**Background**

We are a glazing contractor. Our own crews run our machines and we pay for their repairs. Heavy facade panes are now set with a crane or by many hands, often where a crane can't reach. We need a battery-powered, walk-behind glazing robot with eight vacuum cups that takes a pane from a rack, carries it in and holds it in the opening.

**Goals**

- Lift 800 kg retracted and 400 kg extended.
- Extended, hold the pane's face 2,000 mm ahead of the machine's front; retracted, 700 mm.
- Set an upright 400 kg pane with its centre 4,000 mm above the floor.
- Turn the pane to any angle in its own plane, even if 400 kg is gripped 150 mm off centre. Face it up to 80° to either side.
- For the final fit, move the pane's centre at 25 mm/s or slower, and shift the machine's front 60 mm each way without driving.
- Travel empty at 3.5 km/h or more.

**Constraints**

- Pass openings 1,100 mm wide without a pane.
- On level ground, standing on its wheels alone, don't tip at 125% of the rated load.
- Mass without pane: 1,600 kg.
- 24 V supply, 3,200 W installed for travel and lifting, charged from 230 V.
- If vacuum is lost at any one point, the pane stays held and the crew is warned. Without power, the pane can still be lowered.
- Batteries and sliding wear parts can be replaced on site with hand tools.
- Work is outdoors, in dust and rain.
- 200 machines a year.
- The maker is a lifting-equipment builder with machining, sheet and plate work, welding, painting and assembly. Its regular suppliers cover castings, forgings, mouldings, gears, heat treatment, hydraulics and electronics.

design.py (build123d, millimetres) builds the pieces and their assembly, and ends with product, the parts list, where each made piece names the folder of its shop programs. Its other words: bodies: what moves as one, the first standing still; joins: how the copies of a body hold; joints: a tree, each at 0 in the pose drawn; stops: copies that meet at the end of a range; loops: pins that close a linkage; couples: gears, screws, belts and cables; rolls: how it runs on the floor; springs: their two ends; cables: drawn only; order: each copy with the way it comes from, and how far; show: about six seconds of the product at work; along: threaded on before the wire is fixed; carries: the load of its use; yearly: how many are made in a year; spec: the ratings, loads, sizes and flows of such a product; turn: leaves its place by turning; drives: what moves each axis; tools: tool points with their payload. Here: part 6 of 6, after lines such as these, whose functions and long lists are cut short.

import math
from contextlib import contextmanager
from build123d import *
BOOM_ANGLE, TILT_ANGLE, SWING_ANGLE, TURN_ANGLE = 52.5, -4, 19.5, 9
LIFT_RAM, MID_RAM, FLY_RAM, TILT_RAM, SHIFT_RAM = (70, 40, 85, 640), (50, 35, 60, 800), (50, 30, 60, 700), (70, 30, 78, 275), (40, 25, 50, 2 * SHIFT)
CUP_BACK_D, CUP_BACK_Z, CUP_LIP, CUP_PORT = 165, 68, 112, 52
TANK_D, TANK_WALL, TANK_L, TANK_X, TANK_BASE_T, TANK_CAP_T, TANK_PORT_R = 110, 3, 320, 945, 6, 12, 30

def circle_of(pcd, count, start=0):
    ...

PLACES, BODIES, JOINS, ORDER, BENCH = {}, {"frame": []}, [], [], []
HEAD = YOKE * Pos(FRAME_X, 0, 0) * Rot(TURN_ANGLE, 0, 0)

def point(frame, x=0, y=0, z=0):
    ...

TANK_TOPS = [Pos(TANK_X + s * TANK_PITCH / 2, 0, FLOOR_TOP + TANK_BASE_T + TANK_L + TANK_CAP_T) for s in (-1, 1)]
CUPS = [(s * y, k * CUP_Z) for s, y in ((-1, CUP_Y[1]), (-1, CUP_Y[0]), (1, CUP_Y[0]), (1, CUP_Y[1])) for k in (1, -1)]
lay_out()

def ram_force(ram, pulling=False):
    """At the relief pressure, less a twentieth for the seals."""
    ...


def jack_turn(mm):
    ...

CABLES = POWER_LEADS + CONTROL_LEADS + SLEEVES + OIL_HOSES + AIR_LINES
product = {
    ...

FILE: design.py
    "drives": [  # a ram's brake is its holding valve, the side shift's the closed centre of its solenoid valve, a gear motor's its locking worms
        {"joint": "drive wheel", "by": ["Drive unit-1", "Drive wheel-1"], "rated": 150, "peak": 450, "speed": 425, "brake": True},
        {"joint": "side shift", "by": ["Shift barrel-1", "Shift rod-1"], "rated": ram_force(SHIFT_RAM, True), "peak": ram_force(SHIFT_RAM), "speed": 20, "brake": True},
        # Up to the overload switch: 62.1 kN on an arm of 405 mm or more, from -20 to 37 degrees (higher up the load falls faster than the arm); telescopes in, 67.6 kN on 465
        {"joint": "lift", "by": ["Lift barrel-1", "Lift rod-1"], "rated": 25100, "peak": 31400, "speed": 2.5, "brake": True},
        {"joint": "telescope 1", "by": ["Mid rod-1", "Mid barrel-1"], "rated": ram_force(MID_RAM, True), "peak": ram_force(MID_RAM), "speed": 40, "brake": True},
        {"joint": "telescope 2", "by": ["Fly barrel-1", "Fly rod-1"], "rated": ram_force(FLY_RAM, True), "peak": ram_force(FLY_RAM), "speed": 40, "brake": True},
        {"joint": "tilt", "by": ["Tilt barrel-1", "Tilt rod-1"], "rated": 4000, "peak": 7500, "speed": 9, "brake": True},  # 59.7 kN pulling on an arm of 67 to 126 mm
        {"joint": "swing", "by": ["Swing gearbox-1", "Swing shaft-1"], "rated": 1620, "peak": 2350, "speed": 1.9, "brake": True},  # 380 N m, 550 at the limit of 12 A, x 63/14 x 0.95
        {"joint": "turn", "by": ["Gearbox-1", "Turn shaft-1"], "rated": 820, "peak": 1570, "speed": 3.5, "brake": True}],  # 245 N m, 470 at the limit of 16 A, x 60/17 x 0.95
    "tools": [{"on": "Centre plate-1", "at": list(point(HEAD, x=CUP_LIP)), "payload_kg": 400}],  # in any pose; 800 kg retracted, facing ahead and not below boom angle -15
    "carries": [{"on": [f"Cup back-{k}" for k in range(1, len(CUPS) + 1)], "newtons": 3924}],
    "cables": CABLES,
    "order": ORDER,
    "show": [
        {"move": {"telescope 1": -800, "telescope 2": -700, "swing": -SWING_ANGLE, "turn": -TURN_ANGLE, **{f"right {end} leg jack": jack_turn(20) for end in ("rear", "front")}}, "seconds": 1},
        {"move": {"lift": -BOOM_ANGLE, "tilt": -TILT_ANGLE, "tiller": 30, "steer": 40}, "seconds": 1},
        {"move": {"drive wheel": 200, "steer": 0, "side shift": 60, "telescope 2": -400}, "seconds": 1.2},
        {"move": {"lift": -25, "tilt": -23.5, "turn": 90 - TURN_ANGLE, "swing": -70, "side shift": 0, "tiller": 0}, "seconds": 1.4},
        {"move": {"lift": -5, "tilt": -43.5, "swing": -SWING_ANGLE, "telescope 1": 0, "telescope 2": 0, **{f"right {end} leg jack": 0 for end in ("rear", "front")}}, "seconds": 1.4}],
    "spec": {"grams": 1600000, "volts": 24, "watts": 3200,
             "flows": [{"of": "air", "bar": 0.75, "bore": 6, "in": list(point(top * Pos(circle_of(2 * TANK_PORT_R, 3)[2]), 14, 0, 28)), "out": list(point(top, TANK_PORT_R, 0, 45))}
                       for top in TANK_TOPS]}}  # each vacuum circuit, from the cups' line through its tank to its pump
